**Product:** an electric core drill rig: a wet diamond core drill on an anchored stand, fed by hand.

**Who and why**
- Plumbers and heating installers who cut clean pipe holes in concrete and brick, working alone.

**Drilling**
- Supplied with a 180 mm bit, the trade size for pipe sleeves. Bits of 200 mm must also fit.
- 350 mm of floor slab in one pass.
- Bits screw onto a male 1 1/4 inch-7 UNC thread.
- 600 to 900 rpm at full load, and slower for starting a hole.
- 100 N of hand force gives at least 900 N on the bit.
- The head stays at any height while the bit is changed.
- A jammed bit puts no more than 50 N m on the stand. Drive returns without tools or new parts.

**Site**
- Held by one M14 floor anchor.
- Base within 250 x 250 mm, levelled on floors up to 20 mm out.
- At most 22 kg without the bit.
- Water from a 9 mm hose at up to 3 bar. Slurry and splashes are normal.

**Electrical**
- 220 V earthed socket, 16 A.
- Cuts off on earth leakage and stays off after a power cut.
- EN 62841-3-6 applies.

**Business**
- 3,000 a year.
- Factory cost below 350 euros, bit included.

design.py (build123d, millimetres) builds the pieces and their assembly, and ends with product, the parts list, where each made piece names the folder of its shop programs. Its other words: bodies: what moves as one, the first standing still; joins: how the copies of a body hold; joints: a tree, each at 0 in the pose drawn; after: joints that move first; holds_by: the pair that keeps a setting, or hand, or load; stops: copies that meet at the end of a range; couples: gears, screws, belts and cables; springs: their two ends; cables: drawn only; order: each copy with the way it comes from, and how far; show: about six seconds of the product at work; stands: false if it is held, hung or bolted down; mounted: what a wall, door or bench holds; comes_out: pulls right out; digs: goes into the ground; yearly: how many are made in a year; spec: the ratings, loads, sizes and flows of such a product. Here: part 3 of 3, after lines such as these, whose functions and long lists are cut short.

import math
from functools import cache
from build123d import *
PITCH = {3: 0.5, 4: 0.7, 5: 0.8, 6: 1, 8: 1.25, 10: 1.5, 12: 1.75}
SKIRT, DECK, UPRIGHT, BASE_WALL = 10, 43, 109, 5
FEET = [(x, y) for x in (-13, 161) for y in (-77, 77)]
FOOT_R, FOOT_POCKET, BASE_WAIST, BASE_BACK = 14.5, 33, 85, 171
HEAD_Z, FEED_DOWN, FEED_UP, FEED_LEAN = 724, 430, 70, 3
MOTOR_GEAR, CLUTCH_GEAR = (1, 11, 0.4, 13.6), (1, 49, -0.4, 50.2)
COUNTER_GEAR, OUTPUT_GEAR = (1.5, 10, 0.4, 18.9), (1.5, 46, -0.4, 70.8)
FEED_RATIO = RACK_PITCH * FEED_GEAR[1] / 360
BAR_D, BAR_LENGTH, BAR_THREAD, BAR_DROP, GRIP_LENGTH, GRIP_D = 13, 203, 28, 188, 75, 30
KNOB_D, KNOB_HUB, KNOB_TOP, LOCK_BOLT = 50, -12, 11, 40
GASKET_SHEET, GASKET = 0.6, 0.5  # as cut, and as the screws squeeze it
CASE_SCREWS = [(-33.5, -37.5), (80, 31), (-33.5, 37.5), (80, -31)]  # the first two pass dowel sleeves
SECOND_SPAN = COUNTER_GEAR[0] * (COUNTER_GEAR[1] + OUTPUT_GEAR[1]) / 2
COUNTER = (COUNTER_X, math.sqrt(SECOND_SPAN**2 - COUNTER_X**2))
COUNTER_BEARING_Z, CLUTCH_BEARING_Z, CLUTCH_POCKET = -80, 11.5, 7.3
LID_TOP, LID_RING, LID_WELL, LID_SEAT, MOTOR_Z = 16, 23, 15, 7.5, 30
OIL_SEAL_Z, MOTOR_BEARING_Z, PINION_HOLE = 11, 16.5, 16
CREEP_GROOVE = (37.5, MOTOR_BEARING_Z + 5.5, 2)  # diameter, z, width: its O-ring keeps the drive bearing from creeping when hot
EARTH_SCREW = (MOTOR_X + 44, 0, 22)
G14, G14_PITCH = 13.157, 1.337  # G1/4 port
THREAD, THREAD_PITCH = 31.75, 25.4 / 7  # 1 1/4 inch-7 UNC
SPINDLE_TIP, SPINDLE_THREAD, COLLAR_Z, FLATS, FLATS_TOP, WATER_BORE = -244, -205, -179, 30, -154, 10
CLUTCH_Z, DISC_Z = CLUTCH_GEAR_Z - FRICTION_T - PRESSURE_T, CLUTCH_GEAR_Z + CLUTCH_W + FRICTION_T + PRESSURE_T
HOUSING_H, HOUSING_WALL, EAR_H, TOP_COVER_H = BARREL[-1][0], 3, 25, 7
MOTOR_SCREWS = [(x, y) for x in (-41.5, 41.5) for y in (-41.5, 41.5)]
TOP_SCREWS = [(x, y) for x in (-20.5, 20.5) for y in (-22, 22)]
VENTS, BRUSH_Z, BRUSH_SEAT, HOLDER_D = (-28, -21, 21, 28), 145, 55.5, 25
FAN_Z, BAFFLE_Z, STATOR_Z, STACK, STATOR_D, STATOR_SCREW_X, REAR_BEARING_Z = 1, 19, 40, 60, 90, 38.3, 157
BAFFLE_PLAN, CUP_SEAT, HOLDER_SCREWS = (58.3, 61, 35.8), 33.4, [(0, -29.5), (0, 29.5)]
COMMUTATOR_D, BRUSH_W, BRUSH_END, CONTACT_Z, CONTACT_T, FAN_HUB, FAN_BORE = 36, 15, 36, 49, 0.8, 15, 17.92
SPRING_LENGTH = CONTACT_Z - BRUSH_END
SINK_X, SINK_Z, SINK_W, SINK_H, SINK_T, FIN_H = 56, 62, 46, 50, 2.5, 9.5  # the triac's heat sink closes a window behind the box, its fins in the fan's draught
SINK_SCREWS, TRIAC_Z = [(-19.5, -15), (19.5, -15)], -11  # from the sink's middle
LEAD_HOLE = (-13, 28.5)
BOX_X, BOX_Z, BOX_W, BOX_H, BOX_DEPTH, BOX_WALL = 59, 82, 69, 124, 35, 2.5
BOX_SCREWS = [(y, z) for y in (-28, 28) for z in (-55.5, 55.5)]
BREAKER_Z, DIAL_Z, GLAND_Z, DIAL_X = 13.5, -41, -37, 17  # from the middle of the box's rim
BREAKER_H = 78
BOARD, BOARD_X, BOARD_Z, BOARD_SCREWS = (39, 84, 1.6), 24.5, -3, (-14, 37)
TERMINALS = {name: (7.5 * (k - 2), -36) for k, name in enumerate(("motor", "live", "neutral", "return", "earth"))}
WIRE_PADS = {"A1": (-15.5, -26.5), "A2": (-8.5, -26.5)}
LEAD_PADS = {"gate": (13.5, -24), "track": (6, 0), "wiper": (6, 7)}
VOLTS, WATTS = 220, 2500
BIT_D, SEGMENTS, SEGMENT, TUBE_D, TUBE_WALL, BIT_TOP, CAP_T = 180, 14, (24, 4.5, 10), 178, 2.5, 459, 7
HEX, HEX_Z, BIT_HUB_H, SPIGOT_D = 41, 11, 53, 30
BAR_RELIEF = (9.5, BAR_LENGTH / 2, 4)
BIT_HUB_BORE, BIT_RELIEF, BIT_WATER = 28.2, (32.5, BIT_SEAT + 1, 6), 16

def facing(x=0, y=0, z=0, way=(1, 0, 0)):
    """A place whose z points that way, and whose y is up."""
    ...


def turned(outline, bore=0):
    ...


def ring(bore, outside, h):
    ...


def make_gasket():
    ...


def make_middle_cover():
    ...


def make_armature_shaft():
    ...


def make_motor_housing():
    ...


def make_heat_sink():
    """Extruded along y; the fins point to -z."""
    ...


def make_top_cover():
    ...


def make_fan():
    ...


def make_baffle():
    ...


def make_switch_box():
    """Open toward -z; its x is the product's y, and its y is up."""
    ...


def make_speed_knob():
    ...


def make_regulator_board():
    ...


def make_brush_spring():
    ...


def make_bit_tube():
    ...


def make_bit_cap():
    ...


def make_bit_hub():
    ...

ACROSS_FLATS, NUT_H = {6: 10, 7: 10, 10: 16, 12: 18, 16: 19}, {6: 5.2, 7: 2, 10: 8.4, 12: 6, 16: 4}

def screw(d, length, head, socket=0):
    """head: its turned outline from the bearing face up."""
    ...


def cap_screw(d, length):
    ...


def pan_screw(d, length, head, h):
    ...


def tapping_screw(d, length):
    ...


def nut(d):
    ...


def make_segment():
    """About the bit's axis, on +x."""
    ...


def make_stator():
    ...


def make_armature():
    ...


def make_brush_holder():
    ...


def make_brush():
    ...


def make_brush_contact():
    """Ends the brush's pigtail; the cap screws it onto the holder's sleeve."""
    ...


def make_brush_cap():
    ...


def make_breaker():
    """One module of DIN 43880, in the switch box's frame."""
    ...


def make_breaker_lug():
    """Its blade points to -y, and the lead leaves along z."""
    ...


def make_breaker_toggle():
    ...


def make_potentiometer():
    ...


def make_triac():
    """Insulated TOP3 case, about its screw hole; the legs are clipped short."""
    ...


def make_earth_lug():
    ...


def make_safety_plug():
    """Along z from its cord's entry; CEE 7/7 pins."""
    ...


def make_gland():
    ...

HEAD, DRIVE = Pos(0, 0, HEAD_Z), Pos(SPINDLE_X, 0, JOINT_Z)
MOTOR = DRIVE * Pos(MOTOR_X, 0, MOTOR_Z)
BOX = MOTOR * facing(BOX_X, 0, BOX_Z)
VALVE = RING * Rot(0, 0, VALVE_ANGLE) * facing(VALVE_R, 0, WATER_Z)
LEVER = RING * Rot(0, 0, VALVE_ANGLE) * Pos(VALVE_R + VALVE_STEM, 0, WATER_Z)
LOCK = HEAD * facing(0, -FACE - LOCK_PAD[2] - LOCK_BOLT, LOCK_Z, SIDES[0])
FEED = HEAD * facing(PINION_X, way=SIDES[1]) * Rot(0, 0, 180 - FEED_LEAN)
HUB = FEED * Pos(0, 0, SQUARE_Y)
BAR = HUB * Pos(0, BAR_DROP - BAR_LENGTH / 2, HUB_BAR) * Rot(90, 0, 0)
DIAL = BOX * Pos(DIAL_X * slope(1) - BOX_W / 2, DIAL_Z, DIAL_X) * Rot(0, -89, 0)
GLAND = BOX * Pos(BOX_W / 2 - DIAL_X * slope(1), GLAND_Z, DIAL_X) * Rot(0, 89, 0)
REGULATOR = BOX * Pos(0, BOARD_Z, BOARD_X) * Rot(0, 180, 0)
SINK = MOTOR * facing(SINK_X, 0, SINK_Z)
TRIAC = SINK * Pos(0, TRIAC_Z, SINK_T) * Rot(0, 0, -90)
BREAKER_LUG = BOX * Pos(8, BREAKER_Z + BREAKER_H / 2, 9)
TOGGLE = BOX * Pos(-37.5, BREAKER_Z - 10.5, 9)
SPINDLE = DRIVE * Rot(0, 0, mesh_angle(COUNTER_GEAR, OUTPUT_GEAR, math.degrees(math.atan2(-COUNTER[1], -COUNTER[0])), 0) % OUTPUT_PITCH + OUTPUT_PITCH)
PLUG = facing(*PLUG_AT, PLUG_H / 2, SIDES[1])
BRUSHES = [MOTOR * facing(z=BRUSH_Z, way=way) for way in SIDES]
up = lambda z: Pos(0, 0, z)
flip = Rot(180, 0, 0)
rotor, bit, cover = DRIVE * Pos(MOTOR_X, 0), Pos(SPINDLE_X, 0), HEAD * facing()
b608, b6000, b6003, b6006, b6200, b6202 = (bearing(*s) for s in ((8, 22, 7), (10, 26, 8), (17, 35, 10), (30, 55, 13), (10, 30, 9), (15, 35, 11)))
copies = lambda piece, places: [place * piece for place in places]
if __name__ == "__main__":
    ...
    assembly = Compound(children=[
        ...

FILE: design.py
        DRIVE * up((GASKET - GASKET_SHEET) / 2) * make_gasket(),  # Gasket-1
        DRIVE * make_middle_cover(),  # Middle cover-1
        *copies(cap_screw(6, 20), [DRIVE * Pos(x, y, LID_SEAT) for x, y in CASE_SCREWS]),  # Case screw
        DRIVE * Pos(*EARTH_SCREW) * ring(4.3, 8, 0.5),  # Earth lock washer-1
        DRIVE * Pos(*EARTH_SCREW) * up(0.5) * make_earth_lug(),  # Earth lug-1

        DRIVE * Pos(*EARTH_SCREW) * up(1.3) * pan_screw(4, 8, 8, 3.1),  # Earth screw-1
        rotor * up(OIL_SEAL_Z) * ring(14.4, 24.2, 5),  # Oil seal-1
        rotor * make_armature_shaft(),  # Armature shaft-1
        rotor * up(MOTOR_BEARING_Z) * b6202[0],  # Drive bearing inner-1
        rotor * up(MOTOR_BEARING_Z) * b6202[1],  # Drive bearing outer-1
        rotor * up(CREEP_GROOVE[1] + CREEP_GROOVE[2] / 2) * Torus((34.5 + 1.5) / 2, 0.75),  # Bearing O-ring-1
        MOTOR * up(REAR_BEARING_Z) * b6200[0],  # Rear bearing inner-1
        MOTOR * up(REAR_BEARING_Z) * b6200[1],  # Rear bearing outer-1
        MOTOR * up(REAR_BEARING_Z) * (ring(29.7, CUP_SEAT + 0.3, 9) + up(9) * ring(24, CUP_SEAT + 0.3, 1.25)),  # Bearing cup-1
        MOTOR * up(FAN_Z) * make_fan(),  # Fan-1
        MOTOR * make_armature(),  # Armature-1
        MOTOR * make_motor_housing(),  # Motor housing-1
        MOTOR * up(STATOR_Z) * make_stator(),  # Stator-1
        MOTOR * up(BAFFLE_Z) * make_baffle(),  # Baffle-1
        *copies(tapping_screw(4.8, 100), [MOTOR * Pos(s * STATOR_SCREW_X, 0, BAFFLE_Z) * flip for s in (-1, 1)]),  # Stator screw
        *copies(ring(6.4, 12, 1.6), [MOTOR * Pos(x, y, EAR_H) for x, y in MOTOR_SCREWS]),  # Motor washer
        *copies(cap_screw(6, 35), [MOTOR * Pos(x, y, EAR_H + 1.6) for x, y in MOTOR_SCREWS]),  # Motor screw
        *copies(make_brush_holder(), BRUSHES),  # Brush holder
        *copies(screw(4, 12, [], 2), [MOTOR * Pos(x, y, BRUSH_Z + HOLDER_D / 2 + 12.03) for x, y in HOLDER_SCREWS]),  # Holder screw
        *copies(make_brush(), BRUSHES),  # Brush
        *copies(make_brush_spring(), [at * up(BRUSH_END) for at in BRUSHES]),  # Brush spring
        *copies(make_brush_contact(), [at * up(CONTACT_Z) for at in BRUSHES]),  # Brush contact
        *copies(make_brush_cap(), [at * up(CONTACT_Z + CONTACT_T + 6) for at in BRUSHES]),  # Brush cap
        MOTOR * up(HOUSING_H) * make_top_cover(),  # Top cover-1
        *copies(tapping_screw(3.5, 16), [MOTOR * Pos(x, y, HOUSING_H + TOP_COVER_H) for x, y in TOP_SCREWS]),  # Top screw
        SINK * make_heat_sink(),  # Heat sink-1
        *copies(tapping_screw(2.9, 9.5), [SINK * Pos(y, z, SINK_T) for y, z in SINK_SCREWS]),  # Sink screw
        TRIAC * make_triac(),  # Triac-1
        TRIAC * up(1.5) * pan_screw(3, 8, 5.6, 2.4),  # Triac screw-1
        BOX * make_switch_box(),  # Switch box-1
        *copies(tapping_screw(3.5, 16), [BOX * Pos(y, z, 4) for y, z in BOX_SCREWS]),  # Box screw
        BOX * Pos(0, BREAKER_Z) * make_breaker(),  # Breaker-1
        BREAKER_LUG * make_breaker_lug(),  # Breaker lug-1
        TOGGLE * Rot(0, 0, 20) * make_breaker_toggle(),  # Breaker toggle-1
        REGULATOR * make_regulator_board(),  # Regulator board-1
        *copies(tapping_screw(2.9, 9.5), [BOX * Pos(0, BOARD_Z + z, BOARD_X - BOARD[2]) * flip for z in BOARD_SCREWS]),  # Board screw
        DIAL * up(-BOX_WALL) * make_potentiometer(),  # Potentiometer-1
        DIAL * up(-BOX_WALL - 3) * turned([(6, 0), (6, 18)]),  # Potentiometer shaft-1
        DIAL * nut(7),  # Potentiometer nut-1
        DIAL * up(1.5) * Rot(0, 0, 55) * make_speed_knob(),  # Speed knob-1
        GLAND * make_gland(),  # Cord gland-1
        GLAND * up(-BOX_WALL) * flip * nut(16),  # Gland nut-1
        PLUG * make_safety_plug(),  # Safety plug-1
        bit * up(BIT_TOP) * Rot(0, 0, 40) * make_bit_hub(),  # Bit hub-1
        bit * up(BIT_TOP - CAP_T) * make_bit_cap(),  # Bit cap-1
        bit * up(SEGMENT[2]) * make_bit_tube(),  # Bit tube-1
        *copies(make_segment(), [bit * Rot(0, 0, 360 * k / SEGMENTS - 96) for k in range(SEGMENTS)]),  # Segment
    ])


def made(name, material, finish, **more):
    return {name: {"folder": name.lower().replace(" ", "_"), "material": material, "finish": finish, **more}}


def bought(name, what, finish="zinc steel", **more):
    return {name: {"bought": what, "finish": finish, **more}}


def races(name, number):
    return bought(f"{name} bearing inner", f"BEARING {number}", "steel") | bought(f"{name} bearing outer", f"BEARING {number}", "steel")


def thread(male, d, pitch, z0, z1):
    return {"male": male, "d": d, "pitch": pitch, "from": [0, 0, z0], "to": [0, 0, z1]}


def each(name, *numbers):
    return [f"{name}-{k}" for k in numbers]


def rings(name, k=1):
    return [f"{name} bearing inner-{k}", f"{name} bearing outer-{k}"]


def put(copies, way=None, travel=60, **more):
    return {"put": [copies] if isinstance(copies, str) else copies, **({"from": way, "travel": travel} if way else {}), **more}


def group(name, steps, way=None, travel=60, **more):
    return [{"group": name, "steps": steps}, put(f"@{name}", way, travel, **more)]

def pad_steps(k, way):
    """A side pad on its plate is laid in, hung on the tip of its screw and backed by its adjuster."""
    inward, end = [-v for v in way], 1 - 2 * (k % 2)
    return [*group(f"pad {k}", [put(f"Pad plate-{k}"), put(f"Guide pad-{k}", inward, 10)], [0, 0, end], 50), put(f"Pad screw-{k}", way, 20), put(f"Side adjuster-{k}", way, 30), put(f"Adjuster nut-{k}", way, 15)]


def lead(colour, *points, d=2.6, bare=False):
    return {"d": d, "finish": colour if bare else f"{colour} plastic", "through": [["head", at, way] for at, way in points]}


UP, DOWN, NEAR, FAR, FRONT, BACK = [0, 0, 1], [0, 0, -1], [0, -1, 0], [0, 1, 0], [-1, 0, 0], [1, 0, 0]
GREY, BLACK, DIE_CAST, NYLON, GEAR_STEEL = "#8f9184 paint", "#202022 plastic", "aluminium A380", "PA6-GF30", "case-hardening steel 16MnCr5"
REDUCTION = CLUTCH_GEAR[1] / MOTOR_GEAR[1] * OUTPUT_GEAR[1] / COUNTER_GEAR[1]  # 20.5: 15,400 rpm to 750
point = lambda place, x=0, y=0, z=0: [round(v, 3) for v in (place * Pos(x, y, z)).position]
axis = lambda place: [round(v, 5) for v in place.z_axis.direction]
CORD_END = point(GLAND, z=-8)
solder_pad = lambda name: point(REGULATOR, *(WIRE_PADS | LEAD_PADS)[name], BOARD[2])
terminal = lambda name: point(REGULATOR * Pos(*TERMINALS[name]), 0, -5.5, BOARD[2] + 4)
LEADS_OUT = MOTOR * facing(55, *LEAD_HOLE)

product = {
    "name": "Diamond core drill on a rack column stand",
    "yearly": 3000,
    "pieces": {
        **made("Base", DIE_CAST, GREY, threads=[{"male": False, "d": 10, "pitch": 1.5, "from": [x, y, DECK], "to": [x, y, FOOT_POCKET]} for x, y in FEET]),
        **made("Column", "mild steel S235", "#202022 paint"),
        **made("Column sleeve", "mild steel S235", "zinc steel"),
        **made("Rack", "steel C45", "blackened steel"),
        **made("Carriage", DIE_CAST, GREY),
        **made("Carriage cover", DIE_CAST, GREY),
        **made("Guide pad", "acetal (POM)", BLACK),
        **made("Front pad", "acetal (POM)", BLACK),
        **made("Pad plate", "structural steel S355", "zinc steel"),
        **made("Rear plate", "structural steel S355", "zinc steel"),
        **made("Lock pad", "mild steel S235", "zinc steel"),
        **made("Star knob", "bakelite", BLACK),
        **made("Carry handle", NYLON, BLACK),
        **made("Feed pinion", "alloy steel 42CrMo4", "blackened steel"),
        **made("Feed hub", "free-cutting steel 11SMnPb30", "blackened steel"),
        **made("Feed bar", "steel C45", "blackened steel", threads=[thread(True, 12, 1.75, s * (BAR_LENGTH / 2 + BAR_THREAD), s * (BAR_LENGTH / 2 + BAR_RELIEF[2])) for s in (-1, 1)]),
        **made("Grip", "bakelite", BLACK, threads=[thread(False, 12, 1.75, 0, BAR_THREAD + 3)]),
        **made("Gear case", DIE_CAST, GREY),
        **made("Middle cover", DIE_CAST, GREY),
        **made("Water ring", DIE_CAST, GREY),
        **made("Gasket", "card", "card"),
        **made("Spindle", "alloy steel 42CrMo4", "chrome", threads=[thread(True, THREAD, THREAD_PITCH, SPINDLE_TIP, SPINDLE_THREAD)]),
        **made("Output gear", GEAR_STEEL, "steel"),
        **made("Countershaft", GEAR_STEEL, "steel", threads=[thread(True, 12, 1.25, CLUTCH_BEARING_Z, DISC_Z)]),
        **made("Clutch gear", GEAR_STEEL, "steel"),
        **made("Pressure plate", "steel C45", "steel"),
        **made("Friction disc", "phosphor bronze", "bronze"),
        **made("Armature shaft", GEAR_STEEL, "steel"),
        **made("Fan", NYLON, BLACK),
        **made("Baffle", NYLON + " V0", BLACK),
        **made("Motor housing", NYLON + " V0", "#a52a1e plastic"),
        **made("Top cover", NYLON + " V0", "#8f9184 plastic"),
        **made("Brush spring", "stainless steel 304", "stainless steel"),
        **made("Heat sink", "aluminium 6063-T6", "aluminium"),
        **made("Switch box", "PC-ABS V0", BLACK),
        **made("Speed knob", "ABS", "#38383a plastic"),
        **made("Regulator board", "FR4", "green plastic"),
        **made("Bit hub", "mild steel S235", "steel", threads=[thread(False, THREAD, THREAD_PITCH, BIT_HUB_H, sum(BIT_RELIEF[1:]))]),
        **made("Bit cap", "mild steel S235", "steel"),
        **made("Bit tube", "mild steel S235", "steel"),
        **bought("Segment", "diamond core bit segment 24 x 4.5 x 10 for a 180 bit, 40/50 grit hot-pressed in a cobalt-iron bond", "steel", material="steel"),
        **bought("Levelling bolt", "ISO4017 M10x80"),
        **bought("Levelling nut", "ISO4032 M10"),
        **bought("Column bolt", "ISO4017 M10x70"),
        **bought("Column nut", "ISO4032 M10"),
        **bought("Column washer", "ISO7089 M10"),
        **bought("Rack screw", "ISO4762 M6x10", "blackened steel"),
        **bought("Stop screw", "ISO4762 M6x8", "blackened steel"),
        **bought("Cover screw", "ISO4762 M5x30", "blackened steel"),
        **bought("Pad screw", "low head cap screw DIN 7984 M5x10", material="steel", threads=[thread(True, 5, 0.8, 0, -10)]),
        **bought("Side adjuster", "dog point set screw ISO 4028 M6x20", "blackened steel", material="steel", threads=[thread(True, 6, 1, 0, -17)]),
        **bought("Rear adjuster", "dog point set screw ISO 4028 M6x25", "blackened steel", material="steel", threads=[thread(True, 6, 1, 0, -22)]),
        **bought("Adjuster nut", "ISO4032 M6"),
        **bought("Lock bolt", f"ISO4017 M10x{LOCK_BOLT}"),
        **bought("Handle screw", "ISO4762 M6x16"),
        **bought("Handle nut", "ISO7040 M6"),
        **bought("Bar screw", "ISO4026 M8x10", "blackened steel"),
        **bought("Mount screw", "ISO4762 M8x30", "blackened steel"),
        **bought("Ring screw", "ISO4762 M6x20"),
        **bought("Case screw", "ISO4762 M6x20", "blackened steel"),
        **bought("Motor screw", "ISO4762 M6x35", "blackened steel"),
        **bought("Motor washer", "ISO7089 M6"),
        **bought("Holder screw", "ISO4026 M4x12"),
        **bought("Earth screw", "ISO7045 M4x8", "stainless steel"),
        **bought("Earth lock washer", "serrated lock washer DIN 6798 A 4.3, stainless", "stainless steel", material="stainless spring steel 301"),
        **bought("Earth lug", "ring cable lug DIN 46234 4-2.5", "tin", material="copper"),
        **bought("Triac screw", "ISO7045 M3x8"),
        **bought("Sink screw", "TAPPING 2.9x9.5"),
        **bought("Stator screw", "TAPPING 4.8x100"),
        **bought("Top screw", "TAPPING 3.5x16"),
        **bought("Box screw", "TAPPING 3.5x16"),
        **bought("Board screw", "TAPPING 2.9x9.5"),
        **bought("Clutch nut", "all-metal self-locking thin nut M12x1.25", "steel", material="steel", threads=[thread(False, 12, 1.25, 0, NUT_H[12])]),
        **bought("Support ring", "hardened support ring DIN 988 S 12 x 18 x 1.2", "steel", material="spring steel"),
        **races("Feed", 6003), **races("Top", 6000), **races("Counter", 6000), **races("Clutch", 608), **races("Drive", 6202), **races("Rear", 6200),
        **bought("Main bearing inner", "ball bearing 6006-2RS C3, 30 x 55 x 13", "steel", material="steel"),
        **bought("Main bearing outer", "ball bearing 6006-2RS C3, 30 x 55 x 13", "steel", material="steel"),
        **bought("Feed circlip", "circlip DIN 471 17 x 1", "steel", material="spring steel", flexible=True),
        **bought("Main circlip", "circlip DIN 471 30 x 1.5", "steel", material="spring steel", flexible=True),
        **bought("Gear circlip", "circlip DIN 471 22 x 1.2", "steel", material="spring steel", flexible=True),
        **bought("Seal circlip", "circlip DIN 472 52 x 2, stainless", "stainless steel", material="stainless spring steel 301", flexible=True),
        **bought("Thumb screw", "knurled thumb screw DIN 464 M6x12", material="steel", threads=[thread(True, 6, 1, 0, -12)]),
        **bought("Mount key", "parallel key DIN 6885 A 10 x 8 x 90", "steel", material="steel"),
        **bought("Gear key", "parallel key DIN 6885 A 6 x 6 x 20", "steel", material="steel"),
        **bought("Dowel sleeve", "dowel sleeve 8 x 6.4 x 8", "steel", material="steel"),
        **bought("Disc spring", "disc spring DIN 2093 31.5 x 12.2 x 1.5, free height 2.35, 2400 N as fitted", "blackened steel", material="spring steel"),  # their rims press the plates; the nut is set until the spindle slips at 39 N m
        **bought("Upper water seal", "pressure shaft seal 35 x 50 x 7 NBR, 5 bar, stainless spring", "black rubber", material="rubber NBR"),
        **bought("Lower water seal", "pressure shaft seal 35 x 48 x 7 NBR, 5 bar, stainless spring", "black rubber", material="rubber NBR"),
        **bought("Oil seal", "radial shaft seal 15 x 24 x 5 FKM", "black rubber", material="rubber FKM"),
        **bought("Spindle seal", "radial shaft seal 30 x 50 x 7 NBR", "black rubber", material="rubber NBR"),
        **bought("Bearing O-ring", "ORING 34.5x1.5", "black rubber"),
        **bought("Bearing cup", "rubber bearing cup for 6200, wall 2", "black rubber", material="rubber NBR"),
        **bought("Valve", "mini ball valve G1/4 with 9 mm hose tail, 10 bar", "nickel", material="brass", threads=[thread(True, G14, G14_PITCH, 0, -9)]),
        **bought("Valve lever", "mini ball valve G1/4 with 9 mm hose tail, 10 bar", "#c0281e plastic", material="brass"),
        **bought("Stator", "wound stator 90 x 60 of a universal motor 220 V 2500 W, with a self-holding 140 C thermal cut-out in its coil", "steel", material="steel", grams=2100),
        **bought("Armature", "armature core 54 x 60 with commutator, wound, skimmed and balanced to G2.5 on the supplied shaft", "copper", material="steel", grams=1300),
        **bought("Brush holder", "brush holder 8.1 x 15.1 with brass sleeve and terminal", BLACK, material="bakelite", threads=[thread(False, 22, 1, BRUSH_SEAT, CONTACT_Z)]),
        **bought("Brush", "carbon brush 8 x 15 x 20 with copper pigtail", "#303030 plastic", material="carbon", grams=5),
        **bought("Brush contact", "brass contact cap for a pigtail brush", "brass", material="brass"),
        **bought("Brush cap", "brush cap M22x1", "#2c2c2e plastic", material="bakelite", threads=[thread(True, 22, 1, 0, -6)]),
        **bought("Breaker", "miniature circuit breaker switch DZ47 1P 13 A 230 V, curve D", "#e8e6dc plastic", material="PA6", grams=100),
        **bought("Breaker toggle", "miniature circuit breaker switch DZ47 1P 13 A 230 V, curve D", "grey plastic", material="PA6"),
        **bought("Breaker lug", "insulated right-angle blade lug for 1.5 mm2", "tin", material="copper"),
        **bought("Triac", "triac BTA26-600B, 25 A 600 V, insulated tab", BLACK, material="PBT-GF30", grams=5),
        **bought("Potentiometer", "mains potentiometer 16 mm 470k, with plastic case, bush and split knurled 6 mm shaft", BLACK, material="PA6", grams=6, threads=[thread(True, 7, 0.75, 7, 0)]),
        **bought("Potentiometer shaft", "mains potentiometer 16 mm 470k, with plastic case, bush and split knurled 6 mm shaft", BLACK, material="PA6"),
        **bought("Potentiometer nut", "nylon panel nut M7x0.75", BLACK, material="PA6", threads=[thread(False, 7, 0.75, 0, NUT_H[7])]),
        **bought("Safety plug", "earthed mains plug CEE 7/7 with PRCD 16 A 10 mA and no-volt release", BLACK, material="PC", grams=180),
        **bought("Cord gland", "GLAND M16", BLACK),
        **bought("Gland nut", "lock nut M16x1.5", BLACK, material="PA6", threads=[thread(False, 16, 1.5, 0, NUT_H[16])]),
    },
    "bodies": {
        "stand": ["Base-1", "Column-1", "Rack-1"],
        "head": ["Carriage-1", "Carriage cover-1", "Carry handle-1", "Lock pad-1", "Gear case-1", "Middle cover-1", "Gasket-1", "Water ring-1", "Mount key-1", "Valve-1", "Upper water seal-1", "Lower water seal-1", "Seal circlip-1", "Oil seal-1", "Spindle seal-1", "Bearing O-ring-1", "Bearing cup-1",
                 "Earth screw-1", "Earth lock washer-1", "Earth lug-1", "Heat sink-1", "Triac-1", "Triac screw-1", "Motor housing-1", "Stator-1", "Baffle-1", "Top cover-1", "Switch box-1", "Breaker-1", "Breaker lug-1", "Regulator board-1", "Potentiometer-1", "Potentiometer nut-1", "Cord gland-1", "Gland nut-1",
                 *[f"{name} bearing outer-1" for name in ("Main", "Top", "Counter", "Clutch", "Drive", "Rear")],
                 *[copy for name in ("Feed bearing outer", "Rear plate", "Sink screw", "Handle screw", "Handle nut", "Dowel sleeve", "Stator screw", "Board screw", "Brush holder", "Holder screw", "Brush", "Brush spring", "Brush contact", "Brush cap") for copy in each(name, 1, 2)],
                 *[copy for name in ("Cover screw", "Side adjuster", "Rear adjuster", "Pad plate", "Pad screw", "Front pad", "Mount screw", "Ring screw", "Case screw", "Motor screw", "Motor washer", "Top screw", "Box screw") for copy in each(name, 1, 2, 3, 4)],
                 *each("Guide pad", *range(1, 7)), *each("Adjuster nut", *range(1, 9))],
        "feed bar": ["Feed pinion-1", "Feed hub-1", "Feed bar-1", "Thumb screw-1", "Bar screw-1", *each("Grip", 1, 2), *each("Feed bearing inner", 1, 2), *each("Feed circlip", 1, 2)],
        "star knob": ["Star knob-1", "Lock bolt-1"],
        "rotor": ["Armature shaft-1", "Armature-1", "Fan-1", "Drive bearing inner-1", "Rear bearing inner-1"],
        "countershaft": ["Countershaft-1", "Clutch gear-1", "Counter bearing inner-1", "Clutch bearing inner-1", "Support ring-1", "Clutch nut-1", *[copy for name in ("Pressure plate", "Friction disc", "Disc spring") for copy in each(name, 1, 2)]],
        "spindle": ["Spindle-1", "Main bearing inner-1", "Top bearing inner-1", "Main circlip-1", "Gear key-1", "Output gear-1", "Gear circlip-1", "Bit hub-1", "Bit cap-1", "Bit tube-1", *each("Segment", *range(1, SEGMENTS + 1))],
        "valve lever": ["Valve lever-1"],
        "toggle": ["Breaker toggle-1"],
        "speed knob": ["Speed knob-1", "Potentiometer shaft-1"],
    },
    "joins": [
        *[[f"Guide pad-{k}", plate, "press"] for k, plate in enumerate(each("Pad plate", 1, 2, 3, 4) + each("Rear plate", 1, 2), 1)],  # the pegs hold a pad while it is fitted; after that the column shuts it in
        *[[copy, "Carriage-1", "press"] for copy in each("Front pad", 1, 2, 3, 4) + each("Feed bearing outer", 1, 2)],
        *[[copy, "Feed pinion-1", "press"] for copy in each("Feed bearing inner", 1, 2)],
        *[[copy, "Gear case-1", "press"] for copy in ["Main bearing outer-1", "Spindle seal-1", *each("Dowel sleeve", 1, 2)]],
        ["Oil seal-1", "Middle cover-1", "press"],  # the small bearings are tight on their shafts only, so that the cover slides on and off
        *[[copy, "Water ring-1", "press"] for copy in ("Upper water seal-1", "Lower water seal-1")],
        *[[copy, "Spindle-1", "press"] for copy in ("Main bearing inner-1", "Top bearing inner-1")],
        *[[copy, "Countershaft-1", "press"] for copy in ("Counter bearing inner-1", "Clutch bearing inner-1")],
        *[[copy, "Armature shaft-1", "press"] for copy in ("Drive bearing inner-1", "Rear bearing inner-1", "Fan-1", "Armature-1")],
        *[[copy, "Motor housing-1", "press"] for copy in ["Bearing cup-1", *each("Brush holder", 1, 2)]],
        ["Rear bearing outer-1", "Bearing cup-1", "press"],
        ["Star knob-1", "Lock bolt-1", "overmould"],
        ["Speed knob-1", "Potentiometer shaft-1", "press"],
        ["Bit hub-1", "Bit cap-1", "weld"],  # MIG, all round
        ["Bit cap-1", "Bit tube-1", "weld"],
        *[[copy, "Bit tube-1", "solder"] for copy in each("Segment", *range(1, SEGMENTS + 1))],  # silver brazed one at a time by induction
    ],
    "joints": [
        {"name": "lock", "type": "screw", "on": "head", "moves": "star knob", "at": point(LOCK), "axis": NEAR, "pitch": PITCH[10], "range": [0, 16 * 360], "comes_out": True},
        # with the lock loosened, the hand on the feed bar and the drag of the pads hold the head
        {"name": "feed", "type": "slide", "on": "stand", "moves": "head", "at": point(HEAD), "axis": UP, "range": [-FEED_DOWN, FEED_UP], "after": {"lock": 180}, "holds_by": ["Lock pad-1", "Column-1"]},
        {"name": "crank", "type": "hinge", "on": "head", "moves": "feed bar", "at": point(FEED), "axis": FAR, "range": [-FEED_DOWN / FEED_RATIO, FEED_UP / FEED_RATIO], "after": {"lock": 180}, "holds_by": ["Lock pad-1", "Column-1"]},
        {"name": "motor", "type": "hinge", "on": "head", "moves": "rotor", "at": point(MOTOR), "axis": DOWN},
        {"name": "counter", "type": "hinge", "on": "head", "moves": "countershaft", "at": point(DRIVE, *COUNTER), "axis": DOWN},
        {"name": "drill", "type": "hinge", "on": "head", "moves": "spindle", "at": point(DRIVE), "axis": DOWN},
        {"name": "water", "type": "hinge", "on": "head", "moves": "valve lever", "at": point(LEVER), "axis": DOWN, "range": [0, 90], "holds_by": ["Valve lever-1", "Valve-1"]},
        {"name": "switch", "type": "hinge", "on": "head", "moves": "toggle", "at": point(TOGGLE), "axis": FRONT, "range": [0, 60], "holds_by": ["Breaker toggle-1", "Breaker-1"]},
        {"name": "speed", "type": "hinge", "on": "head", "moves": "speed knob", "at": point(DIAL), "axis": axis(DIAL), "range": [-195, 85], "holds_by": ["Potentiometer shaft-1", "Potentiometer-1"]},
    ],
    "stops": [
        {"joint": "feed", "at": -FEED_DOWN, "between": ["Carriage cover-1", "Stop screw-1"]},
        {"joint": "feed", "at": FEED_UP, "between": ["Carriage cover-1", "Stop screw-2"]},
        {"joint": "lock", "at": 0, "between": ["Lock bolt-1", "Lock pad-1"]},
    ],
    "couples": [
        {"follows": "feed", "drive": "crank", "ratio": FEED_RATIO, "between": ["Rack-1", "Feed pinion-1"]},
        {"follows": "counter", "drive": "motor", "ratio": -MOTOR_GEAR[1] / CLUTCH_GEAR[1], "between": ["Clutch gear-1", "Armature shaft-1"]},
        {"follows": "drill", "drive": "counter", "ratio": -COUNTER_GEAR[1] / OUTPUT_GEAR[1], "between": ["Output gear-1", "Countershaft-1"]},
    ],
    "springs": [{"copy": f"Brush spring-{k}", "from": ["head", point(at, z=BRUSH_END)], "to": ["head", point(at, z=BRUSH_END + SPRING_LENGTH)]} for k, at in enumerate(BRUSHES, 1)],
    "cables": [
        {"d": 9, "finish": "black rubber", "through": [["head", at, way] for at, way in (  # three-core mains cord
            (CORD_END, FAR), (point(GLAND, z=27), FAR), ([-86, 73, 773], DOWN), ([-87, 50, 758], NEAR), ([-86, -22, 758], NEAR), ([-68, -42, 766], [1, 0, 1]), ([-46, -42, 815], [0.2, 0, 1]),
            ([-42, -42, 857], UP), ([-48, -42, 905], UP), ([-46, -36, 924], [0, 1, 0.5]),
            ([-45, 20, 920], [0.2, 1, -0.2]), ([12, 62, 850], DOWN))]  # from here down behind the column, clear of the feed bar
         + [["stand", at, way] for at, way in (([28, 64, 90], DOWN), ([50, 84, 48], FAR), ([48, 116, 16], [0, 1, -0.3]), (point(PLUG), FAR))]},
        # leads in the box and the motor
        lead("brown", (CORD_END, NEAR), (point(BOX, 12, BREAKER_Z - BREAKER_H / 2, 9), UP)),  # live to the breaker
        lead("brown", (point(BREAKER_LUG, 0, 3, 10), BACK), (point(BOX, 12, 48, 28.5), DOWN), (point(BOX, 12, -44, 28.5), DOWN), (point(BOX, 9, -54, 24), FRONT), (terminal("live"), UP)),  # breaker to regulator
        *[lead(colour, (CORD_END, NEAR), (point(BOX, 21, -47, 12), DOWN), (point(BOX, 8, -54, z), NEAR), (terminal(name), UP)) for name, colour, z in (("neutral", "blue", 12), ("earth", "green", 9))],
        *[lead(colour, (terminal(name), DOWN), (point(LEADS_OUT, y, 1.5), FRONT), (point(MOTOR, x, end, 32), FRONT))
          for name, colour, y, x, end in (("motor", "red", -1.5, 27.2, -18.7), ("return", "blue", 1.5, 32.1, -7.7))],  # to the two field coils
        lead("green", (terminal("earth"), DOWN), (point(LEADS_OUT, 0, -1.5), FRONT), (point(MOTOR, 51, -3, 20), DOWN), (point(MOTOR, 50, 9, 1), DOWN), (point(MOTOR, 46, 18, -4), FRONT), (point(DRIVE * Pos(*EARTH_SCREW), 0, 12, 2), NEAR)),  # earth to the gearbox
        *[lead(colour, (solder_pad(name), FRONT), (point(TRIAC, 20, y, 3.1), UP), d=d)
          for name, colour, y, d in (("A1", "red", 5.45, 2.6), ("A2", "brown", 0, 2.6), ("gate", "white", -5.45, 1.5))],  # to the triac, sleeved over its legs
        *[lead("copper", (point(at, z=BRUSH_END + 2), axis(at)), (point(at, z=CONTACT_Z - 1.5), axis(at)), d=2, bare=True) for at in BRUSHES],  # pigtails, coiled inside the springs
        *[lead("black", (point(MOTOR, 12, s * 29, STATOR_Z + STACK + 15), UP), (point(MOTOR, 0, s * 36, BRUSH_Z - HOLDER_D / 2), UP)) for s in (-1, 1)],  # coils to brushes
        *[lead("yellow", (point(DIAL, 0, y, -BOX_WALL - 9), FAR), (point(BOX, -14 + y, -28, 20), UP), (solder_pad(name), BACK), d=1.5) for y, name in ((2, "track"), (-2, "wiper"))],  # potentiometer
    ],
    "order": [  # screws in metal without a lock nut, but for the earth screw and those turned by hand, are set with thread locker
        put("Base-1"),
        put(each("Levelling nut", 1, 2, 3, 4), UP),
        put(each("Levelling bolt", 1, 2, 3, 4), UP, 90),
        *group("column", [put("Column-1"), put("Rack-1", FRONT), put(each("Rack screw", 1, 2, 3, 4), BACK, 70), put(each("Stop screw", 1, 2), BACK, 20), put(each("Column sleeve", 1, 2), DOWN, 110)], FRONT),
        put(each("Column washer", 1, 2), FRONT),
        put("Column washer-3", path=[[2, 0, 0], [0, 0, -40]]), put("Column nut-1", path=[[2, 0, 0], [0, 0, -40]]),
        put("Column washer-4", BACK, 30), put("Column nut-2", BACK, 30),
        put(each("Column bolt", 1, 2), FRONT, 80),
        *group("carriage", [
            put("Carriage-1"),
            put(each("Front pad", 1, 2, 3, 4), BACK),
            *[step for k, way in enumerate((NEAR, NEAR, FAR, FAR), 1) for step in pad_steps(k, way)],
            put("Lock pad-1", BACK),
            *group("knob", [put("Lock bolt-1"), put("Star knob-1", NEAR)], NEAR),  # the knob leaves its mould with the bolt in it
            put("Feed pinion-1", NEAR, 150),
            put(rings("Feed", 1), NEAR), put(rings("Feed", 2), FAR),
            put("Feed circlip-1", NEAR), put("Feed circlip-2", FAR),
        ], FRONT, 80),
        *group("cover", [put("Carriage cover-1"), put("Carry handle-1", BACK), put(each("Handle nut", 1, 2), DOWN, 30), put(each("Handle screw", 1, 2), FRONT),
                         put(each("Rear adjuster", 1, 2, 3, 4), BACK, 30), put(each("Adjuster nut", 5, 6, 7, 8), BACK, 15),
                         *[step for k in (1, 2) for step in group(f"rear pad {k}", [put(f"Rear plate-{k}"), put(f"Guide pad-{k + 4}", FRONT, 10)], FRONT, 20)]], BACK),
        put(each("Cover screw", 1, 2, 3, 4), BACK, 40),
        put("Mount key-1", FRONT),
        *group("drive", [
            put("Gear case-1"),
            put("Spindle seal-1", DOWN),
            *group("spindle", [
                put("Water ring-1"), put("Lower water seal-1", UP), put("Upper water seal-1", UP), put("Seal circlip-1", UP), put(["Valve-1", "Valve lever-1"], axis(VALVE), 30),  # the valve is set in thread sealant
                put("Spindle-1", DOWN, 170), put(rings("Main"), UP, 130), put("Main circlip-1", UP, 120), put("Gear key-1", axis(SPINDLE * facing()), 20),  # a fitting cone leads the lips over the shoulder
            ], DOWN, 130),
            put(each("Ring screw", 1, 2, 3, 4), DOWN),
            *group("gears", [put("Countershaft-1"), put(rings("Counter"), DOWN), *[put(copy, UP) for copy in (
                "Support ring-1", "Disc spring-1", "Pressure plate-1", "Friction disc-1", "Clutch gear-1", "Friction disc-2", "Pressure plate-2", "Disc spring-2", "Clutch nut-1", rings("Clutch"))],
                put("Output gear-1", [-COUNTER[0] / SECOND_SPAN, -COUNTER[1] / SECOND_SPAN, 0], 30)], UP, 100),  # they go in together, in mesh
            put("Gear circlip-1", UP), put(rings("Top"), UP),
            put(each("Dowel sleeve", 1, 2), UP), put("Gasket-1", UP),  # the case is filled with fluid gear grease (NLGI 00) up to the clutch gear's teeth

            *group("middle cover", [put("Middle cover-1"), *[put(f"{name}-1", UP) for name in ("Oil seal", "Bearing O-ring", "Earth lock washer", "Earth lug", "Earth screw")]], UP),
            put(each("Case screw", 1, 2, 3, 4), UP),
            # the core is wound and its commutator skimmed on the shaft; the rotor is balanced with its fan, on its journals, before the bearings go on
            *group("armature", [put("Armature shaft-1"), put("Armature-1", UP, 160), put("Fan-1", DOWN, 80), put(rings("Drive"), DOWN, 80), put(rings("Rear"), UP)], UP, 80),
            *group("housing", [put("Motor housing-1"), put("Bearing cup-1", DOWN, 180), put("Stator-1", DOWN, 130), put("Baffle-1", DOWN), put(each("Stator screw", 1, 2), DOWN, 130), put("Brush holder-1", NEAR), put("Brush holder-2", FAR), put(each("Holder screw", 1, 2), UP)], UP, 180),
            put(each("Motor washer", 1, 2, 3, 4), UP, 190), put(each("Motor screw", 1, 2, 3, 4), UP, 190),
            *[put(f"{name}-{k}", way) for name in ("Brush", "Brush spring", "Brush contact", "Brush cap") for k, way in ((1, NEAR), (2, FAR))],  # the pigtail is led through the spring and soldered to the contact
            put("Top cover-1", UP), put(each("Top screw", 1, 2, 3, 4), UP),
            *group("heat sink", [put("Heat sink-1"), put("Triac-1", BACK), put("Triac screw-1", BACK)], BACK), put(each("Sink screw", 1, 2), BACK),
            *group("box", [
                put("Switch box-1"),
                put(["Potentiometer-1", "Potentiometer shaft-1"], path=[[-0.35, 20, 0], [-40, 0, 0]]), put("Potentiometer nut-1", axis(DIAL), 30), put("Speed knob-1", axis(DIAL), 30),
                put("Cord gland-1", axis(GLAND), 30), put("Gland nut-1", path=[[-0.12, -7, 0], [-40, 0, 0]]),
                put("Regulator board-1", FRONT), put(each("Board screw", 1, 2), FRONT), *group("breaker", [put(["Breaker-1", "Breaker toggle-1"]), put("Breaker lug-1", UP, 20)], FRONT),
            ], BACK),
            put(each("Box screw", 1, 2, 3, 4), BACK),
        ], FRONT),
        put(each("Mount screw", 1, 2), path=[[31, 0, 0], [0, -40, 0]]),
        put(each("Mount screw", 3, 4), path=[[31, 0, 0], [0, 40, 0]]),
        *group("feed bar", [put("Feed hub-1"), put("Feed bar-1", axis(BAR * Rot(180, 0, 0)), 90), put("Bar screw-1", FAR), put("Grip-1", axis(BAR * Rot(180, 0, 0))), put("Grip-2", axis(BAR))], FAR, 30),
        put("Thumb screw-1", axis(HUB * facing()), 30),
        put("Safety plug-1", UP),
        *group("bit", [put("Bit cap-1"), put("Bit hub-1", UP), put("Bit tube-1", DOWN), put(each("Segment", *range(1, SEGMENTS + 1)), DOWN)], DOWN, 40),
    ],
    "show": [
        {"move": {"lock": 180, "water": 90}, "seconds": 0.5},
        {"move": {"crank": 150}, "seconds": 0.7},
        {"move": {"water": 0, "switch": 60, "speed": -120}, "seconds": 0.5},
        {"move": {"motor": 1080 * REDUCTION, "crank": -1080}, "seconds": 3, "steady": True},
        {"move": {"motor": 1440 * REDUCTION, "crank": 0}, "seconds": 1.5, "steady": True},
        {"move": {"switch": 0, "lock": 0}, "seconds": 0.5},
    ],
    "spec": {
        "size": [448, None, 925],
        "volts": VOLTS,
        "watts": WATTS,
        "mates": [["Water ring-1", "G1/4"]],
        "work": [{"drive": "crank", "by": "arm", "out": "feed", "travel": FEED_DOWN + FEED_UP, "newtons": 1500}],
        "loads": [{"joint": "drill", "newton_metres": 39}, {"on": "Spindle-1", "newtons": 1500, "way": UP, "at": point(DRIVE, z=SPINDLE_TIP)}],
        "flows": [{"of": "water", "bar": 3, "in": point(VALVE, z=25), "out": point(DRIVE, z=SPINDLE_TIP + 10), "open": {"water": 0}, "shut": {"water": 90}, "bore": 5}],
    },
    "stands": False,
    "mounted": ["Base-1"],  # by an anchor through its slot
    "digs": ["Bit tube-1", *each("Segment", *range(1, SEGMENTS + 1))],
}
